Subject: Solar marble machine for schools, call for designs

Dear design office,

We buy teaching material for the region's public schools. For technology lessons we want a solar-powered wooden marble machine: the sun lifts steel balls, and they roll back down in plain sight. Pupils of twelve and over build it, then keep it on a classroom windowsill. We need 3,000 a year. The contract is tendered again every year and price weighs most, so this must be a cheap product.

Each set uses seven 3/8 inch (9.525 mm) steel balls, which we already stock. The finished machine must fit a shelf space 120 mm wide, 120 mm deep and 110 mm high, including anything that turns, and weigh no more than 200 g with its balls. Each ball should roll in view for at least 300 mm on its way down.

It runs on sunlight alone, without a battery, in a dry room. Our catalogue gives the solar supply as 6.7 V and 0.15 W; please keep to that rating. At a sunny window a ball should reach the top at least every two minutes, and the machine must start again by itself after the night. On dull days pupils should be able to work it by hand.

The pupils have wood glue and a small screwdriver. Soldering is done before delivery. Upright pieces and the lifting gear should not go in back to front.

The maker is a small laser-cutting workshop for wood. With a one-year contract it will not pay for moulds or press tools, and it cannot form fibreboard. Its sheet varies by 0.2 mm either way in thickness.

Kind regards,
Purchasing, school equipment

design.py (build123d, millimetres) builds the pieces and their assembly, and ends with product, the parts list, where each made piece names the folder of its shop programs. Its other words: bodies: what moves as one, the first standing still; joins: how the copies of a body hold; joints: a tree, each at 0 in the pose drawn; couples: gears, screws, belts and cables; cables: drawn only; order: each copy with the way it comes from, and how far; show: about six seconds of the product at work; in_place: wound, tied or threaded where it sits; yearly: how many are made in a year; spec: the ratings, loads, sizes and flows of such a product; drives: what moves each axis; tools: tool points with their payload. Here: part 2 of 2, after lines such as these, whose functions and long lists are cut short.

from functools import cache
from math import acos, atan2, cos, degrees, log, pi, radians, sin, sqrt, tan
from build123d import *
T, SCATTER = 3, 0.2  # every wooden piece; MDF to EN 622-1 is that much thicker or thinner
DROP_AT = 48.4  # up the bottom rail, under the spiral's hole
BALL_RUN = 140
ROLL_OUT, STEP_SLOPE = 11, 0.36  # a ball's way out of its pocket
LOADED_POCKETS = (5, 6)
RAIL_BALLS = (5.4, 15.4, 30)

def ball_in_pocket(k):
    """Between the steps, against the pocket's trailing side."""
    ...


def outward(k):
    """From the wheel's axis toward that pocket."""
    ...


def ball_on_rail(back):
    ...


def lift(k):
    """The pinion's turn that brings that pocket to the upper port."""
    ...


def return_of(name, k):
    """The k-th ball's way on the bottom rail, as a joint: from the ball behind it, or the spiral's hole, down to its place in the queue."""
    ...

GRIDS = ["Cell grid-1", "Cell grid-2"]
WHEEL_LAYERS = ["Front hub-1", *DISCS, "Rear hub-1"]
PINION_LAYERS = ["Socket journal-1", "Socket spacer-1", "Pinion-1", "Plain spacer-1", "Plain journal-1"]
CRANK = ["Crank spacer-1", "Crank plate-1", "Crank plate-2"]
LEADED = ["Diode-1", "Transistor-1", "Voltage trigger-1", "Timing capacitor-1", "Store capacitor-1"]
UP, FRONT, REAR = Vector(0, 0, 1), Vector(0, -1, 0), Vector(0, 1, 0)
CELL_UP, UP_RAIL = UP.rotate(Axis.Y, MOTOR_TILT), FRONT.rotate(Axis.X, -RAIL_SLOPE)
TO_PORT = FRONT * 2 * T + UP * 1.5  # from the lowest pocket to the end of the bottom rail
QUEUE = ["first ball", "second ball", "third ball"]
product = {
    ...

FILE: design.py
    # The two wheel frames go into the base together, one in each hand, with the shafts shut in between them. Every other plate goes in alone.
    # The motor finds its place in the pinion before it is screwed to its mount, and the cell comes on after the screws.
    "order": [
        {"group": "cell", "steps": [
            {"put": ["Circuit board-1"]},
            {"put": ["Solar cell-1", *GRIDS], "from": CELL_UP, "travel": 10},
            {"put": ["Cell resin-1"], "in_place": "poured"},
            {"put": ["Store tape-1"], "from": -CELL_UP, "travel": 10},
            {"put": LEADED, "from": -CELL_UP, "travel": 10},
        ]},
        {"group": "wheel", "steps": [
            {"put": ["Wheel key-1"]},
            *[{"put": [layer], "from": REAR, "travel": 20} for layer in WHEEL_LAYERS],
            {"put": ["Alignment tab-1"], "from": REAR, "travel": 15},
        ]},
        {"group": "pinion", "steps": [
            {"put": ["Pinion key-1"]},
            *[{"put": [layer], "from": REAR, "travel": 30} for layer in PINION_LAYERS],
        ]},
        {"group": "frames", "steps": [
            {"put": ["Inner frame-1"]},
            {"put": ["@wheel"], "from": REAR, "travel": 20},
            {"put": ["@pinion"], "from": REAR, "travel": 20},
            {"put": ["Ball-3"], "path": [outward(LOADED_POCKETS[0]) * 0.3 + REAR * 2, REAR * 15]},
            {"put": ["Outer frame-1"], "from": REAR, "travel": 20},
            *[{"put": [layer], "from": REAR, "travel": 15} for layer in CRANK],
        ]},
        {"group": "bottom rail", "steps": [{"put": ["Bottom rail-1"]}, {"put": ["Bottom fence-1"], "from": UP, "travel": 10}]},
        {"group": "top rail", "steps": [{"put": ["Top rail-1"]}, {"put": ["Top fence-1"], "from": UP, "travel": 10}]},
        {"put": ["Base-1"]},
        {"put": ["@frames"], "from": UP, "travel": 10},
        {"put": ["Gearbox-1", "Can motor-1", "Output shaft-1"], "from": FRONT, "travel": 20},
        {"put": ["Motor mount-1"], "from": UP, "travel": 50},
        {"put": ["Motor screw-1", "Motor screw-2"], "from": FRONT, "travel": 20},
        {"put": ["Tape-1"], "from": CELL_UP, "travel": 10},
        {"put": ["@cell"], "from": CELL_UP, "travel": 40},
        {"put": ["Spiral frame-1"], "from": UP, "travel": 10},
        {"put": ["@bottom rail"], "from": UP_RAIL, "travel": 65},
        {"put": ["Spiral-1"], "path": [FRONT * T, UP * 60]},
        {"put": ["Diamond-1"], "from": UP, "travel": 10},
        {"put": ["@top rail"], "path": [FRONT * 4, UP * 20]},
        {"put": ["Ball-4"], "path": [TO_PORT, ball_on_rail(RAIL_BALLS[0]) - ball_in_pocket(LOADED_POCKETS[1]) - TO_PORT, UP_RAIL * (DROP_AT - RAIL_BALLS[0]), UP * 55]},
        *[{"put": [f"Ball-{n}"], "path": [UP_RAIL * (DROP_AT - back), UP * 55]} for n, back in zip((5, 6, 7), RAIL_BALLS)],
        {"put": ["Ball-1", "Ball-2"], "from": UP, "travel": 40},
    ],
    "show": [
        {"move": {"pinion": 120, "upper ball run": BALL_RUN, "lower ball run": BALL_RUN}, "seconds": 1.5},
        {"move": {"pinion": 250, **{name + " run": return_of(name, k)["range"][1] for k, name in enumerate(QUEUE)}}, "seconds": 1.2},
        {"move": {"pinion": 500}, "seconds": 1.2},
        {"move": {"pinion": lift(LOADED_POCKETS[0])}, "seconds": 1.2},
        {"move": {"lifted ball run": ROLL_OUT}, "seconds": 0.9},
    ],
    "spec": {"grams": 160, "volts": 6.7, "watts": 0.15},
}
